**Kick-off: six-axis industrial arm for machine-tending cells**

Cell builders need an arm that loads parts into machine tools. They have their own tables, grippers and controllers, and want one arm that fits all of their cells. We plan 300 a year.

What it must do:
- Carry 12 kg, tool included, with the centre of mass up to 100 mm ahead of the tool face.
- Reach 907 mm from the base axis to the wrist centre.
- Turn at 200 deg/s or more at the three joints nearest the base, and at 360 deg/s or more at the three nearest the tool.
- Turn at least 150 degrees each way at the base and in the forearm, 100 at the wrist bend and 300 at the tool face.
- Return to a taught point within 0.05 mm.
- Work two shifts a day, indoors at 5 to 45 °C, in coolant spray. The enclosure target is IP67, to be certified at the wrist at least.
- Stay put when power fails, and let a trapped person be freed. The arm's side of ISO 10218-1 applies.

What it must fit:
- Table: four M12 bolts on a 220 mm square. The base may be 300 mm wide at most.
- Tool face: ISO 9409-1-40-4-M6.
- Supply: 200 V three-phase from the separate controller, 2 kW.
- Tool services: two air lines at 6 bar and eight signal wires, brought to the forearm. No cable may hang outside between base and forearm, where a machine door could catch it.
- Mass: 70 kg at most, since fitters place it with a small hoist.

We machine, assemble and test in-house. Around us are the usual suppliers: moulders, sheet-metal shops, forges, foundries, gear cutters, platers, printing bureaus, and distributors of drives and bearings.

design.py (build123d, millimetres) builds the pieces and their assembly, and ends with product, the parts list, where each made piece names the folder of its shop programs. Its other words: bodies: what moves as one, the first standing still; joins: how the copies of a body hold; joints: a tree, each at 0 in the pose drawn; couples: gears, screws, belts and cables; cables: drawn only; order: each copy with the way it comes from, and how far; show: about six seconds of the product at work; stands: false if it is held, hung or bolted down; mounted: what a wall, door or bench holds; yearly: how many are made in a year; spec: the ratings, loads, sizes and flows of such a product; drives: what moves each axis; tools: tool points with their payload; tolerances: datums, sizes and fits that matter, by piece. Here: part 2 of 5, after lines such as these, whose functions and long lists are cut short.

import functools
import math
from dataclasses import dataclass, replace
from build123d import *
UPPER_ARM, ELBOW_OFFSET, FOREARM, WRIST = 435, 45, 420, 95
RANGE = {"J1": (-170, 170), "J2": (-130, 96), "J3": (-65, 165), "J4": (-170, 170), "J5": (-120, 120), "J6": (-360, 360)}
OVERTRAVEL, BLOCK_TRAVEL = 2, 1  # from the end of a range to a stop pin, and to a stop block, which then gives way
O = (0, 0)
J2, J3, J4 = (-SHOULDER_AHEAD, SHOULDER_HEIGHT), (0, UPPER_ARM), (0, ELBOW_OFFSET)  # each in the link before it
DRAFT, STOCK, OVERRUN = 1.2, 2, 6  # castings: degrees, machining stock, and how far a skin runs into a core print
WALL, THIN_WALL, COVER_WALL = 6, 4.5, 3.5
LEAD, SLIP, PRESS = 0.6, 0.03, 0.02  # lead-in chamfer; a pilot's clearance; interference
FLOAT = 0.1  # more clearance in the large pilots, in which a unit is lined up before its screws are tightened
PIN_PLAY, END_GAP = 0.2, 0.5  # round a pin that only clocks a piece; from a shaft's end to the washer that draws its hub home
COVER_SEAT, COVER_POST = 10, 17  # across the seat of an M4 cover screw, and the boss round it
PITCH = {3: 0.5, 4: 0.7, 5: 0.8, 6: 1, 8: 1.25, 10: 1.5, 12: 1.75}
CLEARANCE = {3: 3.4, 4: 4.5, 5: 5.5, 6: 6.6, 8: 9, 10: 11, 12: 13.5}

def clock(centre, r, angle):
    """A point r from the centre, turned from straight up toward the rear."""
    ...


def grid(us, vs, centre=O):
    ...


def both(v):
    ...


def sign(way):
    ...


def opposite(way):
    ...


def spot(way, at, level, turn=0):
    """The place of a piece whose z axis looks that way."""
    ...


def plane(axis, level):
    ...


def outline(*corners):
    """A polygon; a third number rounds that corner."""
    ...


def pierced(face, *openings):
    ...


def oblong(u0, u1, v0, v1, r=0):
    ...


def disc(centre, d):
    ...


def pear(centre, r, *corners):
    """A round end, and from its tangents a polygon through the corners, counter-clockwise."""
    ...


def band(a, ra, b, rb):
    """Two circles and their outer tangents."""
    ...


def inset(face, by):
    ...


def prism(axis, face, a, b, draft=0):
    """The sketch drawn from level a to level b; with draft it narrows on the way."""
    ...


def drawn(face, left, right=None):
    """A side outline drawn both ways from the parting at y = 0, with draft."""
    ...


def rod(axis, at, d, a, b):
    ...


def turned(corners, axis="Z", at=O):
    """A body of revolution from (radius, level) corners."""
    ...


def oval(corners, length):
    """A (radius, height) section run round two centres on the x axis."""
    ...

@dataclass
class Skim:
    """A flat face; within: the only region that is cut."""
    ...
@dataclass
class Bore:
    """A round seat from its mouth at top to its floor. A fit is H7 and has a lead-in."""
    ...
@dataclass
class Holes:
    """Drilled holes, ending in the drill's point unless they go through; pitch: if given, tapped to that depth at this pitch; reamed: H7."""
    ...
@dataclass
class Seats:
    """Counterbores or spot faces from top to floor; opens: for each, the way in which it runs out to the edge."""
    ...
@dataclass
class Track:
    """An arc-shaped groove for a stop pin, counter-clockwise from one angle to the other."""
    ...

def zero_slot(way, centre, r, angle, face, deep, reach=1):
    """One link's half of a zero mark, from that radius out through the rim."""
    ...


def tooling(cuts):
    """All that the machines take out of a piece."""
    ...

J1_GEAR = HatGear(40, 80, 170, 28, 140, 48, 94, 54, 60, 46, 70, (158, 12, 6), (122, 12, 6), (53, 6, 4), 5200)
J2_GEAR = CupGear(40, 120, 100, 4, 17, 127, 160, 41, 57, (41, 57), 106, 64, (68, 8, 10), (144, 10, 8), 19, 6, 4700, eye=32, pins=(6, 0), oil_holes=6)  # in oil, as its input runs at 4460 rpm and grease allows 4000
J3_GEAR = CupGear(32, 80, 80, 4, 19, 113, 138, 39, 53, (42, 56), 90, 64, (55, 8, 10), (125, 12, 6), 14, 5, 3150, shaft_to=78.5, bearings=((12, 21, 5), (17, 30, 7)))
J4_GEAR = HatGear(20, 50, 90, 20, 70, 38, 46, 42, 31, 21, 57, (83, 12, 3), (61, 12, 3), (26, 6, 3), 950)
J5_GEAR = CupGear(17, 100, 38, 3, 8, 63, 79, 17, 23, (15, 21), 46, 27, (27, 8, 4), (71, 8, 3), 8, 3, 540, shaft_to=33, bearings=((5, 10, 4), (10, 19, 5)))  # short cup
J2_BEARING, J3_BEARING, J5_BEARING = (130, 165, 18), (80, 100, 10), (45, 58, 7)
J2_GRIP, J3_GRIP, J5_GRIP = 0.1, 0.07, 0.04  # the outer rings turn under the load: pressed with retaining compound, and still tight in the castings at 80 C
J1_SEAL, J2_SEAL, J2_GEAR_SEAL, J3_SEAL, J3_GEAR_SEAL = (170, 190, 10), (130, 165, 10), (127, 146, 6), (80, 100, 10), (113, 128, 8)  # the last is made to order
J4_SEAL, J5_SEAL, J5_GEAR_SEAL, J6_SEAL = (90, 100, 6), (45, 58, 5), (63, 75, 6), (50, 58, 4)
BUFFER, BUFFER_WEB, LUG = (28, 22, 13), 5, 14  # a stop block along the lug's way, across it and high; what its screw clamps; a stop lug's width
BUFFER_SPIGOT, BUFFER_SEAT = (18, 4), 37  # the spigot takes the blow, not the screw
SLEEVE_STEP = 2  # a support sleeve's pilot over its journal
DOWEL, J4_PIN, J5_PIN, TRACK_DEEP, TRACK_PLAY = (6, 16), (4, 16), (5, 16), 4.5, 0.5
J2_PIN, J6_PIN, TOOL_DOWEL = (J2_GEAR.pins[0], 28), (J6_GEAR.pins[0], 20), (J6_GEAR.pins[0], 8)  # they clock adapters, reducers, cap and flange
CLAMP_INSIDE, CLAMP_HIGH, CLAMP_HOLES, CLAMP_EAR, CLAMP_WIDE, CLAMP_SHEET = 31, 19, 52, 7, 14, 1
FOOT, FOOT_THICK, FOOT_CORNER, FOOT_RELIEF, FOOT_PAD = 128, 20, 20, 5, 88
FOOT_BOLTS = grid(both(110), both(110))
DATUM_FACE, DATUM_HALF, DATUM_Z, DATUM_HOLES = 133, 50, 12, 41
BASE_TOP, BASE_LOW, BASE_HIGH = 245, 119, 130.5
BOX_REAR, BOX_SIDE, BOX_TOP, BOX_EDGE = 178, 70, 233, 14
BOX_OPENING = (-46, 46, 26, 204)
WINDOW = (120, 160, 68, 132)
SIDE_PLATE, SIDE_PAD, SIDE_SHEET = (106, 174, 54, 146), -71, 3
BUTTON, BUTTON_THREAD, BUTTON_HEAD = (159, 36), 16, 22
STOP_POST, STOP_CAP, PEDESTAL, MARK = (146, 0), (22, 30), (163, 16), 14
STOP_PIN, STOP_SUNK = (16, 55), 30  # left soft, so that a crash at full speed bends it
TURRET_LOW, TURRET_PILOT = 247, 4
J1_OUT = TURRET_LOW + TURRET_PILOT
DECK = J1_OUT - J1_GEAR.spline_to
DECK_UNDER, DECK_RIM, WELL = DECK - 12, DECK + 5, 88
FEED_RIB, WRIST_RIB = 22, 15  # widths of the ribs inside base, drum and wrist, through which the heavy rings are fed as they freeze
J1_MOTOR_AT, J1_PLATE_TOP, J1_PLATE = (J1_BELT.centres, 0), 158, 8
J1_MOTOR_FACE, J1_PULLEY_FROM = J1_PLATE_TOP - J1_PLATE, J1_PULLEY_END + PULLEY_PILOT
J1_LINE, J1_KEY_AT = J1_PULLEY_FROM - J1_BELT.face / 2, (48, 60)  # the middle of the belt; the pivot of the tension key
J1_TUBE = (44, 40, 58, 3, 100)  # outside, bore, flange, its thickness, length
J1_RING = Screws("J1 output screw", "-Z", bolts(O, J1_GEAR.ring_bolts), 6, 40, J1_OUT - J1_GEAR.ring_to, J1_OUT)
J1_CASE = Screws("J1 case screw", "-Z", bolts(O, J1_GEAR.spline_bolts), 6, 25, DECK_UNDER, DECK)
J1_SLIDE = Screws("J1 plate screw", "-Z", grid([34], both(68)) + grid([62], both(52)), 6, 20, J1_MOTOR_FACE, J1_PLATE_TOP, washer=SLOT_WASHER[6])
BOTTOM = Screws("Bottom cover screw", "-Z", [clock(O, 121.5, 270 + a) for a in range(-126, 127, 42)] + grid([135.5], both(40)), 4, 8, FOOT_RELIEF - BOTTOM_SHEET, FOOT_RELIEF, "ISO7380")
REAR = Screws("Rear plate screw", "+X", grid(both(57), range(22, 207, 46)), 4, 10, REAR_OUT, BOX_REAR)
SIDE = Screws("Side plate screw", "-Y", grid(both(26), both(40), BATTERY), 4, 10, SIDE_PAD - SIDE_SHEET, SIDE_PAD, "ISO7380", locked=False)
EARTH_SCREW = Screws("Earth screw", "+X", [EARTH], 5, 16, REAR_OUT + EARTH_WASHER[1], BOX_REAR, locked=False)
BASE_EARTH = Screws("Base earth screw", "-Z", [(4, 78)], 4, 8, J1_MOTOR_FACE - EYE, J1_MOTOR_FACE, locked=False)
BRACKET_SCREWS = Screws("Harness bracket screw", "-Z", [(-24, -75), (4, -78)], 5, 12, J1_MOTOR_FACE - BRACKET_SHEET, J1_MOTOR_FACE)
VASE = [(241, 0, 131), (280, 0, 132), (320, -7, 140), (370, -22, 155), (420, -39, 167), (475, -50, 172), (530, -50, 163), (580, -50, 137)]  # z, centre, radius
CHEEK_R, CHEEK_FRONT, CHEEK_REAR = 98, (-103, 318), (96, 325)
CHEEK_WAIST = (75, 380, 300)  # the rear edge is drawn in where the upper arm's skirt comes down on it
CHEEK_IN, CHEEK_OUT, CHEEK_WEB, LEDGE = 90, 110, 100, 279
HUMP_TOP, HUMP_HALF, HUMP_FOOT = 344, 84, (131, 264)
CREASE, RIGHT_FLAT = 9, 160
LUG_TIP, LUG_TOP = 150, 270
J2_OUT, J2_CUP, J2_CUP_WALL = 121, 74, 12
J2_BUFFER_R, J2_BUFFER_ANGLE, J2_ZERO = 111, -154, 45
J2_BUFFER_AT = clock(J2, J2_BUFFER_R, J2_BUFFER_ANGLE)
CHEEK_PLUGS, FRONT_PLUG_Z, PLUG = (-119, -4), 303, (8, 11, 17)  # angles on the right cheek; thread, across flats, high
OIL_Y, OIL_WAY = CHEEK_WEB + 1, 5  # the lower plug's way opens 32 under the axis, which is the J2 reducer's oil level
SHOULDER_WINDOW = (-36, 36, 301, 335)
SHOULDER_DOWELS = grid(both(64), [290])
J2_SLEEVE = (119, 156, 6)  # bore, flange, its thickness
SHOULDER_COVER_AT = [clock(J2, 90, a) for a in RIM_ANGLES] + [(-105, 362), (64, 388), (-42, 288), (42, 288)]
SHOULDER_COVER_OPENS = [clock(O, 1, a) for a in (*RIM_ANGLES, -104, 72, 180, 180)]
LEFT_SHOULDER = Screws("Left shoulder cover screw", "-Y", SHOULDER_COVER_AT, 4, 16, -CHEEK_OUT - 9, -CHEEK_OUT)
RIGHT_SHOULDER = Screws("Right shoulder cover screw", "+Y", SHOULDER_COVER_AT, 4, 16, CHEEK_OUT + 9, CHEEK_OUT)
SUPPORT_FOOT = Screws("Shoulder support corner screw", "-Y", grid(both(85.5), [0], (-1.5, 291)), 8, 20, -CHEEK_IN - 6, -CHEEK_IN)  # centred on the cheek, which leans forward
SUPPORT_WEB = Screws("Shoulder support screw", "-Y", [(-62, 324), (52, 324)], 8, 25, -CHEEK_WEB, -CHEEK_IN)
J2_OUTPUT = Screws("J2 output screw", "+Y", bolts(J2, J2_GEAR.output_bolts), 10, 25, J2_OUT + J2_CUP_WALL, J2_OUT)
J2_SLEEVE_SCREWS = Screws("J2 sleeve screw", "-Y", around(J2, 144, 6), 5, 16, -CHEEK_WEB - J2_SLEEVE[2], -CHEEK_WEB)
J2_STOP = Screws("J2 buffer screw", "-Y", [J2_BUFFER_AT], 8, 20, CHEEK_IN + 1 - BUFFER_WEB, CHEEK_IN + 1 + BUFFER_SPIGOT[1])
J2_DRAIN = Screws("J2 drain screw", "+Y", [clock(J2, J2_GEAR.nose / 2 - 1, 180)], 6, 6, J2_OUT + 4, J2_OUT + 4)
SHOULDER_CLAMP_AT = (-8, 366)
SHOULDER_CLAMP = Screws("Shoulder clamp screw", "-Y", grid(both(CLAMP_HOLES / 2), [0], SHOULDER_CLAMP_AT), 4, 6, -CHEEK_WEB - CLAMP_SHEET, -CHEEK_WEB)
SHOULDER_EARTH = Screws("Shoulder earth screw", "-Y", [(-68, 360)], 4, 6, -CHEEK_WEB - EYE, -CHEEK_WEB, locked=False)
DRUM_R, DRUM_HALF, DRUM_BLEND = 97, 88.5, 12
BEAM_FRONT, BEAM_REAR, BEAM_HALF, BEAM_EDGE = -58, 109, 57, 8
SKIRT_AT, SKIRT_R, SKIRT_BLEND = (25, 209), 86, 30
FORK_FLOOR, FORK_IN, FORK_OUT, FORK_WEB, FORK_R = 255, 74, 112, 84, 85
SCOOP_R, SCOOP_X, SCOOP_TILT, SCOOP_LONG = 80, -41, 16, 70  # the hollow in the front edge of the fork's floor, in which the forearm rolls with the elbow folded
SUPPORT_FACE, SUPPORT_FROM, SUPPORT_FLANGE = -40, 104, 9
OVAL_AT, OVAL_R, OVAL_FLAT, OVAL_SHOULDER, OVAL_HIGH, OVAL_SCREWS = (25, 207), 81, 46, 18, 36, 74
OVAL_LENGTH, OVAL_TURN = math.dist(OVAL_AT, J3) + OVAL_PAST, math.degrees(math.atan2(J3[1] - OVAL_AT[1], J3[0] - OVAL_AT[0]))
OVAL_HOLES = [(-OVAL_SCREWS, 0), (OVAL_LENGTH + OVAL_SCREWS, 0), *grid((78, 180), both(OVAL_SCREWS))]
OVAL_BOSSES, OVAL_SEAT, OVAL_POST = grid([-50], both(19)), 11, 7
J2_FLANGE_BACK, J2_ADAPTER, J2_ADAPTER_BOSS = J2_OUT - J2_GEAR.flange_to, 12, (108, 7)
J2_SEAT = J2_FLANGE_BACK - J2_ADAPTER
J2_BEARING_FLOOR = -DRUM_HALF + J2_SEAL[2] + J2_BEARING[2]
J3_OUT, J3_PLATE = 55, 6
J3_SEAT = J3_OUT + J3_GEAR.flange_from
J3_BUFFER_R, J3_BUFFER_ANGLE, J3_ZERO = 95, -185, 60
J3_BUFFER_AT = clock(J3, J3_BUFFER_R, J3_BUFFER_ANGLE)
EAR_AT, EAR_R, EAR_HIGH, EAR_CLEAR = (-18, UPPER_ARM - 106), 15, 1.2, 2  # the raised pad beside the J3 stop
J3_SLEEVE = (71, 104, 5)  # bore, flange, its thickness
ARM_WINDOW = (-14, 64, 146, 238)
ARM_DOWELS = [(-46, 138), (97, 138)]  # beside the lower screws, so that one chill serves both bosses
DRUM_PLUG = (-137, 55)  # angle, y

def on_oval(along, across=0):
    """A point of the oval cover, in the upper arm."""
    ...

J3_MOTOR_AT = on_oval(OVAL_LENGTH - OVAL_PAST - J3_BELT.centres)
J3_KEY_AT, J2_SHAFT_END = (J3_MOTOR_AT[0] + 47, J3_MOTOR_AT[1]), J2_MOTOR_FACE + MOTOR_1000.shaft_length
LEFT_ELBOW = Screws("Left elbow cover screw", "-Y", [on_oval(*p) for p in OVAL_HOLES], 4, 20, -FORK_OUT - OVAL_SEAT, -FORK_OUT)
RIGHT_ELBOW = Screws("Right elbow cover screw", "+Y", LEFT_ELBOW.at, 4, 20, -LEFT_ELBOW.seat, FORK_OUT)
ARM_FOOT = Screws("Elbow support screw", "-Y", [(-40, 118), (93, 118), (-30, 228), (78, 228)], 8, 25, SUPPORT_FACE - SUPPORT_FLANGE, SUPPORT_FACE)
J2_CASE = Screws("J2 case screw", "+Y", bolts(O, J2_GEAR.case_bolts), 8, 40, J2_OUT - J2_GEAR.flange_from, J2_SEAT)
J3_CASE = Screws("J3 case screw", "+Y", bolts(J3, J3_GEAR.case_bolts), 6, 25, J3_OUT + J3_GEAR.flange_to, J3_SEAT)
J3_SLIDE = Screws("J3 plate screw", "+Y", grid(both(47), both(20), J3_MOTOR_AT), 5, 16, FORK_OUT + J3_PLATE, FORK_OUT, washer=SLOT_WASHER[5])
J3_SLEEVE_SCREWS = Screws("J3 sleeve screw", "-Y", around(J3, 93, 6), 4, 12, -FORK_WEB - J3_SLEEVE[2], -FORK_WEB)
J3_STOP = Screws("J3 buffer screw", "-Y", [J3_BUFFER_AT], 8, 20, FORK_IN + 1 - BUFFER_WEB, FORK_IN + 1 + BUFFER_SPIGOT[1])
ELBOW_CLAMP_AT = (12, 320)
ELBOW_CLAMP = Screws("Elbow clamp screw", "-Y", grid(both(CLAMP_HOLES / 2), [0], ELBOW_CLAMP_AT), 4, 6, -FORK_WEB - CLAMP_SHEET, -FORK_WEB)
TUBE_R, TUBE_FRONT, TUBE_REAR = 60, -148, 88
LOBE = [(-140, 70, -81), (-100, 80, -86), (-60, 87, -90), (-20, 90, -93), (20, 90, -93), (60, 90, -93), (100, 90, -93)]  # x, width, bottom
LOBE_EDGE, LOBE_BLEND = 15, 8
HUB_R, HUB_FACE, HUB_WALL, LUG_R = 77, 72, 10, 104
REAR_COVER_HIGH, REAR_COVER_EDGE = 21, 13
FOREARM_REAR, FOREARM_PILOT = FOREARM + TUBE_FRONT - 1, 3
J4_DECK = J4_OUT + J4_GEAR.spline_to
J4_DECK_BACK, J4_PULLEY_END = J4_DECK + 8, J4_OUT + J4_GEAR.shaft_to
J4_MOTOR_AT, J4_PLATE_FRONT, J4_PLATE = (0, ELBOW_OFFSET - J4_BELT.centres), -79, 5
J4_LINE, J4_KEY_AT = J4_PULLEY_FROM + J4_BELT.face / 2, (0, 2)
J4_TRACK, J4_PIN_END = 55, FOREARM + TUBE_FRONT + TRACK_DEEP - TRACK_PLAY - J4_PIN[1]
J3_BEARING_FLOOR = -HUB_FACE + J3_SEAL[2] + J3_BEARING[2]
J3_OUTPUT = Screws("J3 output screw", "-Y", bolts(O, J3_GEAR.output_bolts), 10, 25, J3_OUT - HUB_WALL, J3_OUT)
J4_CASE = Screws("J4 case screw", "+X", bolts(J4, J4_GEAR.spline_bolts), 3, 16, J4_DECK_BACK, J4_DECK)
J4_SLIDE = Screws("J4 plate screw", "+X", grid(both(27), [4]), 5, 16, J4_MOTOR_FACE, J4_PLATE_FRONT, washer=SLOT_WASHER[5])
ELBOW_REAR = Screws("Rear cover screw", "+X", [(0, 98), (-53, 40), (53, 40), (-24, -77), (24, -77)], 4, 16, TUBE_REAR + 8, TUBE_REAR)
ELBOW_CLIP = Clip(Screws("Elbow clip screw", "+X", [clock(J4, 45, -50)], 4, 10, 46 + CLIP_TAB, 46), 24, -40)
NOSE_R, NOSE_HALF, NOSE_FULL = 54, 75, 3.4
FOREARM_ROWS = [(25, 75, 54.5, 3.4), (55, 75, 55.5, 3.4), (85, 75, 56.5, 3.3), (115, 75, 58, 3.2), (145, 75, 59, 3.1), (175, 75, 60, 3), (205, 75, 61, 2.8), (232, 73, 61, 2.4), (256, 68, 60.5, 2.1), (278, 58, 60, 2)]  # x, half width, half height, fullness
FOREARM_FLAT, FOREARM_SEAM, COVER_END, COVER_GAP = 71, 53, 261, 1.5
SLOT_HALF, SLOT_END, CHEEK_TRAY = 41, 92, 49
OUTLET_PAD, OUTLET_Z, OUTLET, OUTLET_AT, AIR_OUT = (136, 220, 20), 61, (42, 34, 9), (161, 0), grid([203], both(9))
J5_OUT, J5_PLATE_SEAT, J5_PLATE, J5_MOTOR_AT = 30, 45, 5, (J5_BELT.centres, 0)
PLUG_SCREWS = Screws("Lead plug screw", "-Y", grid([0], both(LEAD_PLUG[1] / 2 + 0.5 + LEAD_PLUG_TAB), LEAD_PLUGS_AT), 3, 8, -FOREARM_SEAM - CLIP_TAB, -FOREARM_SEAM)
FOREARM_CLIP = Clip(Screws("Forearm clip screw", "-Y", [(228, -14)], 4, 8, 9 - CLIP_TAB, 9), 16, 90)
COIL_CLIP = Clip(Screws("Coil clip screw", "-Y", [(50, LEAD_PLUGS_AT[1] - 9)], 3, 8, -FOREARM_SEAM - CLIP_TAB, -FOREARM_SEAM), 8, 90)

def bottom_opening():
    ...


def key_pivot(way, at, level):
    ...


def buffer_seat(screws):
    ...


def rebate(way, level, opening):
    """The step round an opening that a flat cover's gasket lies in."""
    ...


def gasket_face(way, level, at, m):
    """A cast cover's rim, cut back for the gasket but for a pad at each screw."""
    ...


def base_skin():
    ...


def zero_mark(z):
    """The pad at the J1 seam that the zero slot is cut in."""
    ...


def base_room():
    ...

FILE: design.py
def base_cuts():
    far = 2 * FOOT
    arm = [(far, -FOOT_PAD), (far, FOOT_PAD), (FOOT_PAD, FOOT_PAD, 10)]
    cross = outline(*arm, *((-v, u, *r) for u, v, *r in arm), *((-u, -v, *r) for u, v, *r in arm), *((v, -u, *r) for u, v, *r in arm))
    cuts = [
        Skim("mounting pads", "-Z", 0),
        Skim("relief and seat of the bottom cover", "-Z", FOOT_RELIEF, cross),
        rebate("-Z", FOOT_RELIEF, bottom_opening()),
        Holes("M12 table bolts on a square of 220", "-Z", FOOT_BOLTS, CLEARANCE[12], 0, FOOT_THICK + 2, True),
        BOTTOM.tapped(),
        J1_CASE.seats(16, 8),
        Seats("pads of the J1 motor plate", "-Z", [*J1_SLIDE.at, J1_KEY_AT], 20, J1_PLATE_TOP - 4, J1_PLATE_TOP),
        J1_SLIDE.tapped(),
        key_pivot("-Z", J1_KEY_AT, J1_PLATE_TOP),
        Seats("pads of the harness bracket and the earth lead", "-Z", BRACKET_SCREWS.at + BASE_EARTH.at, 16, J1_MOTOR_FACE - 4, J1_MOTOR_FACE),
        BRACKET_SCREWS.tapped(),
        BASE_EARTH.tapped(),
        Skim("top rim", "+Z", BASE_TOP),
        Bore("J1 seal seat", "+Z", O, J1_SEAL[1], BASE_TOP, BASE_TOP - J1_SEAL[2], True),
        Bore("land round the J1 pilot", "+Z", O, J1_GEAR.spline + 12, DECK_RIM + STOCK, DECK_RIM),
        Bore("J1 reducer pilot", "+Z", O, J1_GEAR.spline + FLOAT, DECK_RIM, DECK, True),
        Bore("way for the input shaft", "+Z", O, J1_GEAR.boss + 2, DECK, DECK_UNDER - STOCK - 1),
        J1_CASE.clear(from_joint=True),
        Bore("seat of the stop pin", "+Z", STOP_POST, STOP_PIN[0] - 2 * PRESS, BASE_TOP, BASE_TOP - STOP_SUNK, True),
        zero_slot("+Z", O, BASE_HIGH + 2.5, 180, BASE_TOP, MARK / 2 + 2),
        Seats("seats of the table bolts", "+Z", FOOT_BOLTS, 24, 2 * FOOT_THICK, FOOT_THICK - 3),
        Holes("locating pins", "+Z", [(-82, -116), (82, 116)], 8, FOOT_THICK + 2, FOOT_THICK + 2 - FOOT_RELIEF, True, reamed=True),
        Skim("rear face", "+X", BOX_REAR),
        rebate("+X", BOX_REAR, oblong(*BOX_OPENING, 8)),
        REAR.tapped(),
        EARTH_SCREW.tapped(),
        Skim("seat of the side plate and button", "-Y", SIDE_PAD, oblong(SIDE_PLATE[0] - 0.5, far, FOOT_THICK + 3, BOX_TOP, 6)),
        rebate("-Y", SIDE_PAD, oblong(*WINDOW, 6)),
        SIDE.tapped(),
        Holes("M16 x 1.5 for the button", "-Y", [BUTTON], BUTTON_THREAD, SIDE_PAD, 8, True, 1.5),
    ]
    for way in ("-Y", "+Y"):
        face = DATUM_FACE * sign(way)
        cuts += [Skim("datum pad", way, face, oblong(-FOOT_PAD, FOOT_PAD, -FOOT_THICK, 2 * FOOT_THICK)),
                 Holes("M8 for a fence", way, grid(both(DATUM_HOLES), [DATUM_Z]), 8, face, 12, False, PITCH[8]),
                 Holes("datum pin", way, [(0, DATUM_Z)], 5, face, 7, reamed=True)]
    return cuts


def make_base():
    with BuildPart() as base:
        add(base_skin())
        add(base_room(), mode=Mode.SUBTRACT)
        add(tooling(base_cuts()), mode=Mode.SUBTRACT)
    return base.part


@functools.cache
def vase(wall=0):
    """The round, swelling form that the shoulder and its covers are cut from."""
    return Solid.make_loft([Wire.make_circle(r - wall, Plane((x, 0, z), (-1, 0, 0), (0, 0, 1))) for z, x, r in VASE])


def cheek_profile(bottom):
    flare = HUMP_FOOT[0] + 14
    return pear(J2, CHEEK_R, CHEEK_FRONT, (-flare, LEDGE + 11), (-flare, bottom), (flare, bottom), (flare, LEDGE + 11), CHEEK_REAR, CHEEK_WAIST)


def cheek_tray():
    return pear(J2, CHEEK_R - 15, (-94, 348, 30), (-62, 297, 10), (58, 297, 10), (71, 335, 30))


def hump_profile(wall=0):
    run = (HUMP_FOOT[0] - HUMP_HALF) / (HUMP_TOP - HUMP_FOOT[1])
    low = TURRET_LOW - 10
    reach = HUMP_HALF + run * (HUMP_TOP - low)
    return inset(outline((-reach, low), (reach, low), (HUMP_HALF, HUMP_TOP, 20), (-HUMP_HALF, HUMP_TOP, 20)), wall)


@functools.cache
def shoulder_gap():
    """The gap between the cheeks, in which the drum turns."""
    run = (HUMP_FOOT[0] - HUMP_HALF) / (HUMP_TOP - HUMP_FOOT[1])
    x, z = HUMP_FOOT[0] + 6 * run, HUMP_FOOT[1] - 6
    side, top = x + 30, J2[1] + CHEEK_R + 20
    profile = outline((-side, top), (-side, z), (-x, z), (-HUMP_HALF, HUMP_TOP, 20), (HUMP_HALF, HUMP_TOP, 20), (x, z), (side, z), (side, top))
    return drawn(profile, CHEEK_IN + STOCK + 4, CHEEK_IN + 0.5)


def stop_lug():
    low, root = TURRET_LOW - STOCK, 6 - BASE_HIGH
    return drawn(outline((-LUG_TIP, low), (root, low), (root, LUG_TOP), (-LUG_TIP, LUG_TOP, 4)), 10)


def front_plug_place():
    rise = math.degrees(math.atan2(HUMP_FOOT[0] - HUMP_HALF, HUMP_TOP - HUMP_FOOT[1]))
    x = -HUMP_FOOT[0] + (FRONT_PLUG_Z - HUMP_FOOT[1]) * math.tan(math.radians(rise))
    return Location((x, 0, FRONT_PLUG_Z), (0, rise - 90, 0)) * Pos(0, 0, -0.5)


def shoulder_plugs():
    """The J2 reducer's oil level plug and filler in the right cheek, and in the front slope the valve through which the closed arm is leak-tested."""
    return [Location((J2[0], OIL_Y, J2[1]), (0, a, 0)) * Pos(0, 0, CHEEK_R - 3.5) for a in CHEEK_PLUGS] + [front_plug_place()]


@functools.cache
def shoulder_skin():
    far = 2 * CHEEK_R
    with BuildPart() as skin:
        add(vase())
        add(drawn(cheek_profile(TURRET_LOW - 2 * OVERRUN), far), mode=Mode.INTERSECT)
        for y in (-CHEEK_IN - STOCK, CHEEK_OUT + STOCK):
            out = math.copysign(far, y)
            add(prism("X", outline((y, LEDGE + 4), (out, LEDGE + 1), (out, 2 * J2[1]), (y, 2 * J2[1])), -far, far), mode=Mode.SUBTRACT)
        top = J2_OUT + J2_CUP_WALL + STOCK
        add(turned([(0, CHEEK_WEB), (J2_CUP + 1, CHEEK_WEB), (J2_CUP, J2_OUT + 3, 8), (J2_CUP - 22, top), (0, top)], "Y", J2))
        add(zero_mark(TURRET_LOW + 2))
    return skin.part


@functools.cache
def shoulder_room():
    floor, roof, far = TURRET_LOW + 10, LEDGE - WALL, 2 * CHEEK_R
    circle = J1_GEAR.ring_bolts[0] / 2
    with BuildPart() as tray:
        add(prism("Y", cheek_tray(), CHEEK_WEB, CHEEK_OUT + OVERRUN))
        add(rod("Y", J2, 2 * CHEEK_R - 20, CHEEK_IN, far), mode=Mode.SUBTRACT)
        add(rod("Y", J2_BUFFER_AT, BUFFER_SEAT - 5, CHEEK_IN, CHEEK_OUT + OVERRUN), mode=Mode.SUBTRACT)
    with BuildPart() as room:
        add(turned([(0, TURRET_LOW - 10), (18, TURRET_LOW - 10), (18, floor + 3), (circle - 14, floor + 3, 3), (circle - 8, floor + 12, 3), (circle + 8, floor + 12, 3), (circle + 15, floor - 2, 3), (BASE_HIGH - 6, floor - 2, 4), (BASE_HIGH - 6, HUMP_TOP), (0, HUMP_TOP)]))
        add(prism("Y", hump_profile(WALL), -far, far), mode=Mode.INTERSECT)
        add([prism("X", oblong(a, b, roof, far * 2, 4), -far, far) for a, b in ((-far, 9 - CHEEK_IN), (CHEEK_WEB + 1, far))], mode=Mode.SUBTRACT)
        add([rod("Y", p, 20, -CHEEK_IN, 21 - CHEEK_IN) for p in SUPPORT_FOOT.at + SUPPORT_WEB.at], mode=Mode.SUBTRACT)
        add([rod("Y", p, 15, -CHEEK_IN, 14 - CHEEK_IN) for p in SHOULDER_DOWELS], mode=Mode.SUBTRACT)
        add(prism("Y", oblong(*SHOULDER_WINDOW, 8), -CHEEK_OUT, 20 - CHEEK_IN))
        add(rod("Z", O, 36, TURRET_LOW - 10, floor))
        add(tray.part)
        add(turned([(0, CHEEK_IN - 5), (J2_GEAR.nose / 2, CHEEK_IN - 5), (J2_GEAR.nose / 2, J2_OUT - J2_GEAR.proud - 1, 3), (0, J2_OUT - J2_GEAR.proud - 1)], "Y", J2))
    return room.part


def plug_holes():
    """For each a spot face and a tapped port under z = 0; in the cheek an oil way leads on, to the ring round the J2 reducer's oil holes."""
    seat, port = Seats("plug seat", "+Z", [O], PLUG[1] + 3, 8, 0), Holes("plug port", "+Z", [O], PLUG[0], 0, 8, False, 1)
    return [[seat, port, Holes("oil way", "+Z", [O], OIL_WAY, 0, 31, True)] for _ in CHEEK_PLUGS] + [[seat, replace(port, through=True)]]


def shoulder_cuts():
    far = 2 * CHEEK_R
    above = oblong(-far, far, LEDGE, 2 * J2[1])
    with BuildSketch() as rim:
        add(above)
        add(disc(J2, 2 * J2_CUP + 6), mode=Mode.SUBTRACT)
    return [
        Skim("underside", "-Z", TURRET_LOW),
        Bore("J1 output pilot", "-Z", O, J1_GEAR.ring + FLOAT, TURRET_LOW, J1_OUT, True),
        Bore("recess for the cable tube", "-Z", O, J1_TUBE[2] + 0.4, J1_OUT, J1_OUT + J1_TUBE[3]),
        Bore("cable way", "-Z", O, J1_TUBE[1] + 2, J1_OUT + J1_TUBE[3], J1_OUT + 11),
        J1_RING.tapped(),
        zero_slot("-Z", O, BASE_HIGH + 2.5, 180, TURRET_LOW, MARK / 2 + 2),
        Skim("seat of the support", "-Y", -CHEEK_IN, above),
        SUPPORT_FOOT.tapped(),
        SUPPORT_WEB.tapped(through=21),
        Holes("dowels", "-Y", SHOULDER_DOWELS, DOWEL[0] - PRESS, -CHEEK_IN, DOWEL[1] / 2, reamed=True),
        Bore("land round the seal", "-Y", J2, J2_GEAR_SEAL[1] + 8, CHEEK_IN, CHEEK_IN + 2),
        Bore("J2 seal seat", "-Y", J2, J2_GEAR_SEAL[1], CHEEK_IN + 2, CHEEK_IN + 2 + J2_GEAR_SEAL[2], True),
        Bore("room for the reducer's nose", "-Y", J2, J2_GEAR.nose + 4, CHEEK_IN + 2 + J2_GEAR_SEAL[2], J2_OUT - J2_GEAR.proud + 1),
        Bore("J2 output pilot", "-Y", J2, J2_GEAR.output, J2_OUT - J2_GEAR.proud + 1, J2_OUT, True),
        *buffer_seat(J2_STOP),
        J2_STOP.tapped(through=CHEEK_OUT + STOCK - J2_STOP.joint),
        Skim("top of the cup", "+Y", J2_OUTPUT.seat),
        Skim("seat of the right cover", "+Y", CHEEK_OUT, rim.face()),
        J2_OUTPUT.clear(),
        J2_DRAIN.seats(12, 10),
        J2_DRAIN.tapped(through=J2_DRAIN.joint - J2_OUT + J2_GEAR.proud),
        RIGHT_SHOULDER.tapped(),
    ]


def make_shoulder():
    with BuildPart() as shoulder:
        add(shoulder_skin())
        add(shoulder_gap(), mode=Mode.SUBTRACT)
        add(stop_lug())
        add(shoulder_room(), mode=Mode.SUBTRACT)
        add(tooling(shoulder_cuts()), mode=Mode.SUBTRACT)
        add([place * hole for place, cuts in zip(shoulder_plugs(), plug_holes()) for hole in tooling(cuts)], mode=Mode.SUBTRACT)
    return shoulder.part


@functools.cache
def cheek(wall=0):
    """The left cheek with its cover, as one."""
    with BuildPart() as whole:
        add(vase(wall))
        profile = inset(pear(J2, CHEEK_R, CHEEK_FRONT, (CHEEK_FRONT[0], LEDGE - 1), (CHEEK_REAR[0] + 9, LEDGE - 1), CHEEK_REAR, CHEEK_WAIST), wall) if wall else cheek_profile(LEDGE - 1)
        add(prism("Y", profile, 0, -2 * CHEEK_R, DRAFT), mode=Mode.INTERSECT)
        split(bisect_by=plane("Y", STOCK - CHEEK_IN))
    return whole.part


@functools.cache
def shoulder_support_casting():
    top, under = -CHEEK_OUT - STOCK, STOCK - CHEEK_IN + 1
    with BuildPart() as support:
        add(cheek())
        split(bisect_by=plane("Y", top), keep=Keep.BOTTOM)
        add(prism("Y", cheek_tray(), top - 1, -CHEEK_WEB - STOCK, 3), mode=Mode.SUBTRACT)
        add([prism("Y", hole, -CHEEK_WEB - 3, under, 3) for hole in (oblong(*SHOULDER_WINDOW, 8), disc(J2, J2_BEARING[0] - 2 * STOCK))], mode=Mode.SUBTRACT)
    return support.part


def clamp_seat(at, level):
    half = CLAMP_HOLES / 2 + CLAMP_EAR + 6
    return Skim("seat of the harness clamp", "-Y", level, oblong(at[0] - half, at[0] + half, at[1] - CLAMP_WIDE, at[1] + CLAMP_WIDE, 10))


def shoulder_support_cuts():
    return [
        Skim("inner face", "+Y", -CHEEK_IN),
        Holes("dowels", "+Y", SHOULDER_DOWELS, DOWEL[0] + PRESS, -CHEEK_IN, DOWEL[1] / 2 + 1, reamed=True),
        zero_slot("+Y", J2, DRUM_R - 2, J2_ZERO, -CHEEK_IN, 6, 1.5),
        Skim("seat of the left cover", "-Y", -CHEEK_OUT),
        Bore("seat of the sleeve", "-Y", J2, J2_SLEEVE[1] + 2, -CHEEK_WEB - STOCK, -CHEEK_WEB),
        Bore("pilot of the sleeve", "-Y", J2, J2_BEARING[0] + SLEEVE_STEP + FLOAT, -CHEEK_WEB, 1 - CHEEK_IN, True),
        SUPPORT_FOOT.seats(16, 20, [(-1, 0), (1, 0)]),
        SUPPORT_WEB.seats(16, 12),
        clamp_seat(SHOULDER_CLAMP_AT, -CHEEK_WEB),
        SUPPORT_FOOT.clear(),
        SUPPORT_WEB.clear(),
        J2_SLEEVE_SCREWS.tapped(through=CHEEK_WEB - CHEEK_IN),
        SHOULDER_CLAMP.tapped(),
        SHOULDER_EARTH.spot_faces(22),
        SHOULDER_EARTH.tapped(),
        LEFT_SHOULDER.tapped(),
    ]


def make_shoulder_support():
    with BuildPart() as support:
        add(shoulder_support_casting())
        add(tooling(shoulder_support_cuts()), mode=Mode.SUBTRACT)
    return support.part


def _for_side(part, way):
    return part.mirror(Plane.XZ) if way == "+Y" else part


@functools.cache
def shoulder_cover_skin(way):
    with BuildPart() as skin:
        add(cheek())
        split(bisect_by=plane("Y", 6 - CHEEK_OUT))
        fillet([e for e in skin.edges() if e.geom_type == GeomType.BSPLINE and e.center().Y < 5 - CHEEK_OUT and e.center().Z > LEDGE + 20], CREASE)
        split(bisect_by=plane("Y", STOCK - CHEEK_OUT))
        if way == "+Y":
            split(bisect_by=plane("Y", -RIGHT_FLAT), keep=Keep.BOTTOM)
    return _for_side(skin.part, way)


@functools.cache
def shoulder_cover_room(way):
    with BuildPart() as room:
        add(cheek(COVER_WALL))
        split(bisect_by=plane("Y", STOCK - CHEEK_OUT + 1))
        if way == "+Y":
            split(bisect_by=plane("Y", COVER_WALL - RIGHT_FLAT), keep=Keep.BOTTOM)
        add(screw_posts(SHOULDER_COVER_AT, SHOULDER_COVER_OPENS, COVER_POST, -CHEEK_WEB, -2 * CHEEK_R), mode=Mode.SUBTRACT)
    return _for_side(room.part, way)


def screw_posts(at, opens, d, a, b):
    """Bosses that run from a cover's screws out to its wall."""
    return Seats("bosses", "-Y", at, d, a, b, opens).solids()


def shoulder_cover_cuts(screws):
    return [*gasket_face(opposite(screws.way), screws.joint, screws.at, screws.m), screws.seats(COVER_SEAT, 50, SHOULDER_COVER_OPENS), screws.clear()]


def _shoulder_cover(screws):
    with BuildPart() as cover:
        add(shoulder_cover_skin(screws.way))
        add(shoulder_cover_room(screws.way), mode=Mode.SUBTRACT)
        add(tooling(shoulder_cover_cuts(screws)), mode=Mode.SUBTRACT)
    return cover.part


@functools.cache
def make_left_shoulder_cover():
    return _shoulder_cover(LEFT_SHOULDER)


def make_right_shoulder_cover():
    return _shoulder_cover(RIGHT_SHOULDER)


def arm_profile():
    return pear(J3, FORK_R, (BEAM_FRONT, SKIRT_AT[1] - 8, 200), (BEAM_FRONT, 0), (DRUM_R - 10, 0), (BEAM_REAR, 55, 80), (BEAM_REAR, SKIRT_AT[1] + 4, 200))


@functools.cache
def arm_body(wall=0):
    """The beam, flaring into two cheeks round the lower ends of the oval covers."""
    top, side, far = FORK_OUT + STOCK + bool(wall), BEAM_HALF - wall, 3 * SKIRT_R
    flare = oval([(0, 0), (far, 0), (far, side), (SKIRT_R - wall + 1, side, SKIRT_BLEND), (SKIRT_R - 1.7 * wall - 1, top), (0, top)], UPPER_ARM)
    with BuildPart() as body:
        add(spot("-Y", SKIRT_AT, 0, OVAL_TURN) * flare)
        add(prism("Y", inset(arm_profile(), wall), 0, -far, DRAFT), mode=Mode.INTERSECT)
        if not wall:
            corners = [e for e in body.edges() if -top + 1 < e.center().Y < 1 - side and 1 < e.center().Z < SKIRT_AT[1] and abs(e.center().X - SKIRT_AT[0]) > 50]
            fillet([e for e in corners if e.bounding_box().max.Y < 1 - side and e.bounding_box().size.Z > 10], BEAM_EDGE)
        mirror(about=Plane.XZ)
    return body.part


def fork_scoop(wall):
    with BuildPart() as scoop:
        add(Location((SCOOP_X, 0, FORK_FLOOR), (0, SCOOP_TILT, 0)) * rod("Z", (-SCOOP_R, 0), 2 * (SCOOP_R + wall), *both(2 * SCOOP_LONG)))
        add(drawn(oblong(-FORK_R, 0, FORK_FLOOR - SCOOP_LONG, FORK_FLOOR + 15), FORK_IN - 2), mode=Mode.INTERSECT)
    return scoop.part


@functools.cache
def fork_gap(wall=0):
    """The gap between the elbow cheeks; with a wall."""
    reach = FORK_R + 40
    with BuildPart() as gap:
        add(drawn(oblong(-reach, reach + 15, FORK_FLOOR - 1.5 - wall, UPPER_ARM + reach - 20), reach))
        add(prism("X", oblong(-FORK_IN - wall * 1.7, FORK_IN + wall * 1.7, FORK_FLOOR - 2 - wall, 2 * UPPER_ARM, 10 + wall), -2 * reach, 2 * reach), mode=Mode.INTERSECT)
        add(fork_scoop(wall))
        if not wall:
            ear = pierced(band(EAR_AT, EAR_R, clock(J3, HUB_R - 5, 190), EAR_R), disc(J3, 2 * (HUB_R + EAR_CLEAR)))
            add(prism("Y", ear, FORK_IN - EAR_HIGH, FORK_OUT), mode=Mode.SUBTRACT)
    return gap.part


def lug_angles(joint, buffer_angle, buffer_r):
    """Where a link's two lugs stand, so that each meets the buffer just past an end of the range."""
    touch = math.degrees(math.asin((BUFFER[0] + LUG) / (2 * buffer_r - BUFFER[1])))
    low, high = RANGE[joint]
    return buffer_angle + touch + BLOCK_TRAVEL - low, buffer_angle - touch - BLOCK_TRAVEL - high


def lug(angle, inner, outer, y):
    return Rot(0, angle, 0) * drawn(oblong(-LUG / 2 - 1.5, LUG / 2 + 1.5, inner, outer, 3), 1, y)


def drum_plug_place():
    angle, y = DRUM_PLUG
    return Location((0, y, 0), (0, angle, 0)) * Pos(0, 0, DRUM_R)


@functools.cache
def upper_arm_skin():
    far = 2 * UPPER_ARM
    with BuildPart() as skin:
        add(arm_body())
        add(drawn(disc(O, 2 * DRUM_R), DRUM_HALF + STOCK))
        on_drum = lambda p: abs(math.hypot(p.X, p.Z) - DRUM_R) < 1.5 and 0.1 < abs(p.Y) < BEAM_HALF + 1 and p.Z > 1
        fillet([e for e in skin.edges() if on_drum(e.center())], DRUM_BLEND)
        add(prism("X", outline((SUPPORT_FACE - STOCK, SUPPORT_FROM + 3), (-far, SUPPORT_FROM - 20), (-far, far), (SUPPORT_FACE - STOCK, far)), -far, far), mode=Mode.SUBTRACT)
        add([lug(a, DRUM_R - 8, J2_BUFFER_R + 3, DRUM_HALF - 1) for a in lug_angles("J2", J2_BUFFER_ANGLE, J2_BUFFER_R)])
    return skin.part


@functools.cache
def arm_room():
    with BuildPart() as room:
        add(arm_body(THIN_WALL))
        add(fork_gap(5), mode=Mode.SUBTRACT)
        for way in both(1):
            add([prism("Y", band(on_oval(*p), OVAL_POST, on_oval(*q), OVAL_POST), way * (FORK_OUT - 16), way * (FORK_OUT + 10)) for p, q in zip(OVAL_HOLES, oval_post_ends())], mode=Mode.SUBTRACT)
    return room.part


def oval_post_ends(reach=20):
    return [(u, v + math.copysign(reach, v)) if v else (u + math.copysign(reach, u), v) for u, v in OVAL_HOLES]


@functools.cache
def upper_arm_room():
    far, wall = 2 * UPPER_ARM, SUPPORT_FACE + 8
    end, bearing, neck = DRUM_HALF + OVERRUN, J2_BEARING[1] / 2, J2_GEAR.case_bolts[0] / 2 - 9
    with BuildPart() as room:
        add(arm_room())
        add(prism("X", oblong(-far, wall, SUPPORT_FROM - WALL, far), -far, far), mode=Mode.SUBTRACT)
        add(rod("Y", O, 2 * DRUM_R - 8, J2_SEAT - 18, end), mode=Mode.SUBTRACT)
        add([rod("Y", p, 22, SUPPORT_FACE, SUPPORT_FACE + 24) for p in ARM_FOOT.at], mode=Mode.SUBTRACT)
        add([rod("Y", p, 14, SUPPORT_FACE, SUPPORT_FACE + 14) for p in ARM_DOWELS], mode=Mode.SUBTRACT)
        add(rod("Y", J3, J3_GEAR.flange + 40, FORK_IN, J3_SEAT + STOCK), mode=Mode.SUBTRACT)
        add(prism("Y", band(J3_BUFFER_AT, BUFFER_SPIGOT[0] - 3, EAR_AT, 6), FORK_IN, FORK_IN + 26), mode=Mode.SUBTRACT)
        x, z = J3_MOTOR_AT
        add([prism("Y", oblong(x + way * 37, x + way * 110, z - 31, z + 31, 6), FORK_OUT - 11, far) for way in both(1)], mode=Mode.SUBTRACT)
        add(prism("Y", oblong(*ARM_WINDOW, 12), SUPPORT_FACE - 18, wall + 20))
        add(rod("Y", J3, J3_GEAR.nose - 2 * STOCK, FORK_IN - 5, FORK_OUT))
        add(turned([(0, -end), (bearing - 6, -end), (bearing - 6, J2_BEARING_FLOOR + 5), (DRUM_R - WALL, J2_BEARING_FLOOR + 12, 6), (DRUM_R - WALL, J2_SEAT - 24, 8), (neck, J2_SEAT - 17),
                    (neck, J2_SEAT + STOCK), (J2_GEAR.flange / 2 - STOCK, J2_SEAT + STOCK, 3), (J2_GEAR.flange / 2 - STOCK, end), (0, end)], "Y"))
        add(prism("Y", oblong(*both(FEED_RIB / 2), -DRUM_R - WALL, 9 - bearing, 3), J2_BEARING_FLOOR + 2, J2_SEAT - 14), mode=Mode.SUBTRACT)  # feeds the bearing's ring
    return room.part

def upper_arm_cuts():
    far = 2 * UPPER_ARM
    with BuildSketch() as drum_end:
        add(disc(O, 2 * DRUM_R + 26))
    return [
        Skim("left end of the drum", "-Y", -DRUM_HALF, drum_end.face()),
        Bore("J2 bearing and seal seat", "-Y", O, J2_BEARING[1] - J2_GRIP, -DRUM_HALF, J2_BEARING_FLOOR, True),
        Skim("seat of the support", "-Y", SUPPORT_FACE, oblong(-far, far, SUPPORT_FROM, far)),
        ARM_FOOT.tapped(),
        Holes("dowels", "-Y", ARM_DOWELS, DOWEL[0] - PRESS, SUPPORT_FACE, DOWEL[1] / 2, reamed=True),
        *buffer_seat(J3_STOP),
        J3_STOP.tapped(),
        Holes("M5 for a second stop", "-Y", [EAR_AT], 5, FORK_IN - EAR_HIGH, 10, False, PITCH[5]),
        zero_slot("-Y", O, DRUM_R - 2, J2_ZERO, -DRUM_HALF, 6, 1.5),
        Skim("seat of the right cover and the motor plate", "+Y", FORK_OUT),
        Bore("seat of the J3 reducer", "+Y", J3, J3_GEAR.flange + 0.6, FORK_OUT, J3_SEAT),
        Bore("J3 reducer pilot", "+Y", J3, J3_GEAR.nose + FLOAT, J3_SEAT, FORK_IN - 1, True),
        J3_CASE.tapped(),
        J3_SLIDE.tapped(through=11),
        key_pivot("+Y", J3_KEY_AT, FORK_OUT),
        RIGHT_ELBOW.tapped(),
        Skim("right end of the drum", "+Y", DRUM_HALF, disc(O, 2 * DRUM_R + 4)),
        Bore("J2 reducer pilot", "+Y", O, J2_GEAR.flange, DRUM_HALF, J2_SEAT, True),
        Holes("pin of the J2 drive", "+Y", [J2_GEAR.pin_at], J2_PIN[0] + PIN_PLAY, J2_SEAT, (J2_PIN[1] - J2_ADAPTER) / 2 + 1),
        J2_CASE.tapped(),
    ]


def drum_plug_hole():
    return [Holes("M8 for the calibration fixture", "+Z", [O], 8, 0, 10.5, False, PITCH[8])]


def make_upper_arm():
    with BuildPart() as arm:
        add(upper_arm_skin())
        add(fork_gap(), mode=Mode.SUBTRACT)
        add(upper_arm_room(), mode=Mode.SUBTRACT)
        add(tooling(upper_arm_cuts()), mode=Mode.SUBTRACT)
        with Locations(drum_plug_place()):
            add(tooling(drum_plug_hole()), mode=Mode.SUBTRACT)
    return arm.part


@functools.cache
def elbow_support_skin():
    far = 2 * UPPER_ARM
    with BuildPart() as skin:
        add(arm_body())
        add(prism("Y", oblong(-far, far, SUPPORT_FROM + 1.2, far), SUPPORT_FACE + STOCK, -FORK_OUT - 10, DRAFT), mode=Mode.INTERSECT)
    return skin.part


@functools.cache
def elbow_support_room():
    far, wall = 2 * UPPER_ARM, ARM_FOOT.seat - STOCK
    with BuildPart() as room:
        add(arm_room())
        split(bisect_by=plane("Y", wall))
        add(prism("Y", oblong(-far, far, 0, SKIRT_AT[1] - SKIRT_R + 6), 0, -far), mode=Mode.SUBTRACT)
        add([prism("Y", band((x, z), 9, (x, z - 20), 9), SUPPORT_FACE, SUPPORT_FACE - 25) for x, z in ARM_DOWELS], mode=Mode.SUBTRACT)
        add(rod("Y", J3, J3_SLEEVE[1] + 6, -FORK_IN, -FORK_WEB - STOCK), mode=Mode.SUBTRACT)
        add([rod("Y", p, 24, -FORK_IN, -FORK_WEB - STOCK) for p in ELBOW_CLAMP.at], mode=Mode.SUBTRACT)
        add(prism("Y", oblong(*ARM_WINDOW, 12), SUPPORT_FACE + OVERRUN, wall - 2))
        add(rod("Y", J3, J3_BEARING[0] - 2 * STOCK, 5 - FORK_IN, -FORK_OUT))
    return room.part


def elbow_support_cuts():
    return [
        Skim("foot", "+Y", SUPPORT_FACE),
        Holes("dowels", "+Y", ARM_DOWELS, DOWEL[0] + PRESS, SUPPORT_FACE, DOWEL[1] / 2 + 1, reamed=True),
        zero_slot("+Y", J3, HUB_R - 6, J3_ZERO, -FORK_IN, 3, 4.5),
        Skim("seat of the left cover", "-Y", -FORK_OUT),
        Bore("seat of the sleeve", "-Y", J3, J3_SLEEVE[1] + 2, -FORK_WEB - STOCK, -FORK_WEB),
        Bore("pilot of the sleeve", "-Y", J3, J3_BEARING[0] + SLEEVE_STEP + FLOAT, -FORK_WEB, 1 - FORK_IN, True),
        ARM_FOOT.seats(16, 40),
        clamp_seat(ELBOW_CLAMP_AT, -FORK_WEB),
        ARM_FOOT.clear(),
        J3_SLEEVE_SCREWS.tapped(through=FORK_WEB - FORK_IN),
        ELBOW_CLAMP.tapped(),
        LEFT_ELBOW.tapped(),
    ]


def make_elbow_support():
    with BuildPart() as support:
        add(elbow_support_skin())
        add(fork_gap(), mode=Mode.SUBTRACT)
        add(elbow_support_room(), mode=Mode.SUBTRACT)
        add(tooling(elbow_support_cuts()), mode=Mode.SUBTRACT)
    return support.part


def oval_shell(wall=0):
    low = -STOCK - bool(wall)
    return oval([(0, low), (OVAL_R - wall * 1.1, low), (OVAL_R - 1 - wall * 1.1, OVAL_SHOULDER - wall * 0.6, 8 - wall), (OVAL_FLAT - wall / 4, OVAL_HIGH - wall, 6), (0, OVAL_HIGH - wall)], OVAL_LENGTH)


@functools.cache
def elbow_cover_skin():
    with BuildPart() as skin:
        add(oval_shell())
        add([turned([(0, OVAL_SHOULDER + 8), (7.5, OVAL_SHOULDER + 8), (6.5, OVAL_HIGH, 1.5), (0, OVAL_HIGH)], "Z", p) for p in OVAL_BOSSES])
    return skin.part


@functools.cache
def elbow_cover_room():
    with BuildPart() as room:
        add(oval_shell(COVER_WALL))
        add([prism("Z", band(p, OVAL_POST, q, OVAL_POST), -10, OVAL_HIGH) for p, q in zip(OVAL_HOLES, oval_post_ends())], mode=Mode.SUBTRACT)
        add([rod("Z", p, 12, OVAL_HIGH - 12, OVAL_HIGH) for p in OVAL_BOSSES], mode=Mode.SUBTRACT)
    return room.part


def elbow_cover_cuts():
    return [
        *gasket_face("-Z", 0, OVAL_HOLES, 4),
        Seats("seats for the cover screws", "+Z", OVAL_HOLES, 8, OVAL_HIGH, OVAL_SEAT),
        Holes("clearance for the cover screws", "+Z", OVAL_HOLES, CLEARANCE[4], OVAL_SEAT, OVAL_SEAT, True),
        Holes("M4 for the user's fittings", "+Z", OVAL_BOSSES, 4, OVAL_HIGH, 7, False, PITCH[4]),
    ]


@functools.cache
def make_elbow_cover():
    with BuildPart() as cover:
        add(elbow_cover_skin())
        add(elbow_cover_room(), mode=Mode.SUBTRACT)
        add(tooling(elbow_cover_cuts()), mode=Mode.SUBTRACT)
    return cover.part


def lobe_section(width, bottom):
    return band((0, bottom + width / 2), width / 2, (0, ELBOW_OFFSET), width / 2)


def lobe(wall=0):
    """The bulge under the elbow housing that holds the J4 motor."""
    with BuildPart() as bulge:
        add(Solid.make_loft([plane("X", x + wall) * lobe_section(width - 2 * wall, bottom + wall).outer_wire() for x, width, bottom in LOBE]))
        fillet(bulge.faces().sort_by(Axis.X)[0].edges(), LOBE_EDGE - wall)
    return bulge.part


def elbow_rear_outline(wall=0):
    with BuildSketch() as rear:
        add(disc(J4, 2 * (TUBE_R - wall)))
        add(band((0, LOBE[-1][2] + LOBE[-1][1] / 2), LOBE[-1][1] / 2 - wall, (0, ELBOW_OFFSET - 30), LOBE[-1][1] / 2 - wall))
        fillet([v for v in rear.vertices() if 0 < v.Y < ELBOW_OFFSET - 20 and abs(v.X) > 1], 10 + wall)
    return rear.face()


@functools.cache
def elbow_housing_skin():
    with BuildPart() as skin:
        add(rod("X", J4, 2 * TUBE_R, TUBE_FRONT - OVERRUN, LOBE[-1][0] + 10))
        add(lobe())
        on_tube = lambda p: abs(math.dist((p.Y, p.Z), J4) - TUBE_R) < 0.05 and p.X < LOBE[-1][0] - 1
        fillet([e for e in skin.edges().filter_by(GeomType.BSPLINE) if on_tube(e.center())], LOBE_BLEND)
        split(bisect_by=plane("X", TUBE_REAR + OVERRUN), keep=Keep.BOTTOM)
        add(drawn(disc(O, 2 * HUB_R), HUB_FACE + STOCK))
        add([lug(a, HUB_R - 8, LUG_R, HUB_FACE - 1) for a in lug_angles("J3", J3_BUFFER_ANGLE, J3_BUFFER_R)])
    return skin.part


@functools.cache
def elbow_housing_room():
    inner, end, bearing = TUBE_R - THIN_WALL, HUB_FACE + OVERRUN, J3_BEARING[1] / 2
    back, eye, ring = J4_DECK_BACK + STOCK, J4_GEAR.boss / 2 - STOCK, J4_GEAR.ring / 2 + 2
    with BuildPart() as room:
        add(lobe(THIN_WALL))
        add(rod("X", J4, 2 * TUBE_R - 1, TUBE_FRONT, back), mode=Mode.SUBTRACT)
        add(turned([(0, TUBE_FRONT - 10), (ring, TUBE_FRONT - 10), (ring, J4_DECK - 6, 4), (eye, J4_DECK - 6), (eye, back), (inner, back, 4), (inner, TUBE_REAR + 10), (0, TUBE_REAR + 10)], "X", J4))
        add(turned([(0, -end), (bearing - 5, -end), (bearing - 5, J3_BEARING_FLOOR + 5), (bearing + 6, J3_BEARING_FLOOR + 5, 3), (bearing + 7, 8 - HUB_FACE, 4), (HUB_R - WALL, 8 - HUB_FACE, 4), (HUB_R - 6, J3_OUT - 1), (0, J3_OUT - 1)], "Y"))
        add(turned([(0, J3_OUTPUT.seat - STOCK), (40, J3_OUTPUT.seat - STOCK, 4), (48, J3_OUT - 2), (J3_GEAR_SEAL[1] / 2 + 8, J3_OUT - 2), (J3_GEAR_SEAL[1] / 2 + 8, end), (0, end)], "Y"), mode=Mode.SUBTRACT)
        add([rod("X", p, 13, J4_DECK, J4_PLATE_FRONT + STOCK) for p in [*J4_SLIDE.at, J4_KEY_AT]], mode=Mode.SUBTRACT)
        boss, face = ELBOW_CLIP.screws.at[0], ELBOW_CLIP.screws.joint
        add(prism("X", band(boss, 6, (1.3 * boss[0], 1.3 * boss[1] - 0.3 * ELBOW_OFFSET), 6), face - 14, face + STOCK), mode=Mode.SUBTRACT)
        add([prism("X", band(p, 7, q, 7), TUBE_REAR - 14, TUBE_REAR + 20) for p, q in zip(ELBOW_REAR.at, rear_post_ends())], mode=Mode.SUBTRACT)
        add(rod("Y", O, J3_GEAR.nose + 2, J3_OUT + 5, end))
    return room.part


def rear_post_ends():
    return [(u * 1.3, ELBOW_OFFSET + (v - ELBOW_OFFSET) * 1.3) if v > 0 else (u * 1.4, v - 12) for u, v in ELBOW_REAR.at]


def elbow_housing_cuts():
    free = RANGE["J4"][1] + OVERTRAVEL
    return [
        Skim("right hub face", "+Y", HUB_FACE),
        Bore("J3 seal seat", "+Y", O, J3_GEAR_SEAL[1], HUB_FACE, HUB_FACE - J3_GEAR_SEAL[2], True),
        Bore("room for the reducer's nose", "+Y", O, J3_GEAR.nose + 4, HUB_FACE - J3_GEAR_SEAL[2], J3_OUT + 3),
        Bore("J3 output pilot", "+Y", O, J3_GEAR.output, J3_OUT + 3, J3_OUT, True),
        J3_OUTPUT.clear(from_joint=True),
        Skim("left hub face", "-Y", -HUB_FACE),
        Bore("J3 bearing and seal seat", "-Y", O, J3_BEARING[1] - J3_GRIP, -HUB_FACE, J3_BEARING_FLOOR, True),
        J3_OUTPUT.seats(18, 8),
        zero_slot("-Y", O, HUB_R - 6, J3_ZERO, -HUB_FACE, 3, 2.5),
        Skim("front face", "-X", TUBE_FRONT),
        Bore("J4 seal seat", "-X", J4, J4_SEAL[1], TUBE_FRONT, TUBE_FRONT + J4_SEAL[2], True),
        Bore("land round the J4 pilot", "-X", J4, J4_GEAR.spline + 8, J4_DECK - 6, J4_DECK - 4),
        Bore("J4 reducer pilot", "-X", J4, J4_GEAR.spline, J4_DECK - 4, J4_DECK, True),
        Bore("way for the input shaft", "-X", J4, J4_GEAR.boss + 2, J4_DECK, J4_DECK_BACK + STOCK + 1),
        J4_CASE.clear(from_joint=True),
        Track("J4 stop track", "-X", J4, J4_TRACK, J4_PIN[0] + 2 * TRACK_PLAY, (-90 - free, -90 + free), TUBE_FRONT, TUBE_FRONT + TRACK_DEEP),
        zero_slot("-X", J4, TUBE_R, 0, TUBE_FRONT, 6),
        Skim("rear face", "+X", TUBE_REAR),
        ELBOW_REAR.tapped(),
        J4_CASE.seats(17, 6),
        Seats("pads of the J4 motor plate", "+X", [*J4_SLIDE.at, J4_KEY_AT], 16, J4_PLATE_FRONT + 4, J4_PLATE_FRONT),
        J4_SLIDE.tapped(),
        key_pivot("+X", J4_KEY_AT, J4_PLATE_FRONT),
        ELBOW_CLIP.screws.spot_faces(18),
        ELBOW_CLIP.screws.tapped(),
    ]


def make_elbow_housing():
    with BuildPart() as housing:
        add(elbow_housing_skin())
        add(elbow_housing_room(), mode=Mode.SUBTRACT)
        add(tooling(elbow_housing_cuts()), mode=Mode.SUBTRACT)
    return housing.part


def rear_shell(wall=0):
    with BuildPart() as shell:
        add(prism("X", elbow_rear_outline(wall), TUBE_REAR - STOCK - bool(wall), TUBE_REAR + REAR_COVER_HIGH - wall, 3))
        fillet(shell.faces().sort_by(Axis.X)[-1].edges(), REAR_COVER_EDGE - wall)
    return shell.part


@functools.cache
def rear_cover_room():
    with BuildPart() as room:
        add(rear_shell(COVER_WALL))
        add([prism("X", band(p, COVER_POST / 2, q, COVER_POST / 2), TUBE_REAR - 10, TUBE_REAR + 30) for p, q in zip(ELBOW_REAR.at, rear_post_ends())], mode=Mode.SUBTRACT)
    return room.part


def outward(at, ends):
    return [tuple((b - a) / math.dist(p, q) for a, b in zip(p, q)) for p, q in zip(at, ends)]


def rear_cover_cuts():
    return [*gasket_face("-X", TUBE_REAR, ELBOW_REAR.at, ELBOW_REAR.m), ELBOW_REAR.seats(COVER_SEAT, REAR_COVER_HIGH, outward(ELBOW_REAR.at, rear_post_ends())), ELBOW_REAR.clear()]


@functools.cache
def make_rear_cover():
    with BuildPart() as cover:
        add(rear_shell())
        add(rear_cover_room(), mode=Mode.SUBTRACT)
        add(tooling(rear_cover_cuts()), mode=Mode.SUBTRACT)
    return cover.part


def full_section(x, half_width, half_height, fullness):
    """A section between an ellipse (fullness 2) and a rectangle."""
    bend = lambda v: math.copysign(abs(v) ** (2 / fullness), v) if abs(v) > 1e-9 else 0
    points = [(x, half_width * bend(math.sin(k * math.pi / 10)), half_height * bend(math.cos(k * math.pi / 10))) for k in range(20)]
    return Wire([Edge.make_spline(points, periodic=True, parameters=list(range(21)))])


@functools.cache
def forearm_body(wall=0):
    """Round about J5 in front, flat-sided in the middle, a circle at J4."""
    r, half = NOSE_R - wall, NOSE_HALF - wall
    nose = [(-r * s, half * (1 - s**NOSE_FULL) ** (1 / NOSE_FULL), r * math.sqrt(1 - s * s), NOSE_FULL - (NOSE_FULL - 2) * s**2) for s in (0.985, 0.93, 0.83, 0.66, 0.38, 0)]
    rows = nose + [(x, width - wall, height - wall, fullness) for x, width, height, fullness in FOREARM_ROWS]
    with BuildPart() as body:
        add(Solid.make_loft([full_section(*row) for row in rows]))
        Box(3 * FOREARM, 2 * (FOREARM_FLAT - wall), FOREARM, mode=Mode.INTERSECT)
    return body.part


def forearm_opening():
    return pear(O, 38.5, (150, -41.5, 200), (225, -38, 30), (243, -18, 12), (243, 18, 12), (225, 38, 30), (150, 41.5, 200))


@functools.cache
def wrist_gap():
    with BuildPart() as gap:
        add(drawn(oblong(-NOSE_R - 20, SLOT_END + 1, -NOSE_R - 20, NOSE_R + 20), 2 * SLOT_HALF))
        add(prism("Z", oblong(-FOREARM, SLOT_END - 0.5, -SLOT_HALF, SLOT_HALF, 8), -FOREARM, FOREARM), mode=Mode.INTERSECT)
    return gap.part


@functools.cache
def forearm_skin():
    with BuildPart() as skin:
        add(forearm_body())
        for way in both(1):
            seam = way * (FOREARM_SEAM + STOCK)
            add(prism("Z", outline((-FOREARM, seam), (COVER_END - 1, seam), (COVER_END, 2 * seam), (-FOREARM, 2 * seam)), -FOREARM, FOREARM), mode=Mode.SUBTRACT)
        add(drawn(oblong(*OUTLET_PAD[:2], NOSE_R - 4, OUTLET_Z + STOCK + 0.5), OUTLET_PAD[2]))
    return skin.part


@functools.cache
def forearm_room():
    front, out = SLOT_END + 6, FOREARM_SEAM + OVERRUN
    x = J5_MOTOR_AT[0]
    with BuildPart() as ways:
        add(prism("Y", forearm_opening(), -out, out))
        add(prism("Z", oblong(-FOREARM, front, -CHEEK_TRAY, CHEEK_TRAY, 8), -FOREARM, FOREARM), mode=Mode.SUBTRACT)
    with BuildPart() as room:
        add(forearm_body(THIN_WALL))
        add(prism("Z", oblong(front + 1, FOREARM_REAR - 14, 11 - FOREARM_SEAM, FOREARM_SEAM - 11, 6), -FOREARM, FOREARM), mode=Mode.INTERSECT)
        add(ways.part)
        add([prism("Y", oblong(x - 20, x + 20, way * 24, way * 70, 4), J5_PLATE_SEAT - 8, J5_PLATE_SEAT + STOCK) for way in both(1)], mode=Mode.SUBTRACT)
        add(prism("Z", oblong(OUTLET_AT[0] - OUTLET[0] / 2, OUTLET_AT[0] + OUTLET[0] / 2, -OUTLET[1] / 2, OUTLET[1] / 2, 5), OUTLET_Z - 11, OUTLET_Z), mode=Mode.SUBTRACT)
        add([rod("Y", p, 11, -SLOT_HALF, -out) for p in PLUG_SCREWS.at + COIL_CLIP.screws.at], mode=Mode.SUBTRACT)
        boss, face = FOREARM_CLIP.screws.at[0], FOREARM_CLIP.screws.joint
        add(prism("Y", band(boss, 5.5, (FOREARM_REAR, boss[1] - 8), 5.5), face - STOCK, face + 12), mode=Mode.SUBTRACT)
        add(rod("Y", O, J5_GEAR.nose - 2 * STOCK, SLOT_HALF - 5, FOREARM_SEAM))
        add(rod("Y", O, J5_BEARING[0] - 2 * STOCK, 5 - SLOT_HALF, -FOREARM_SEAM))
    return room.part
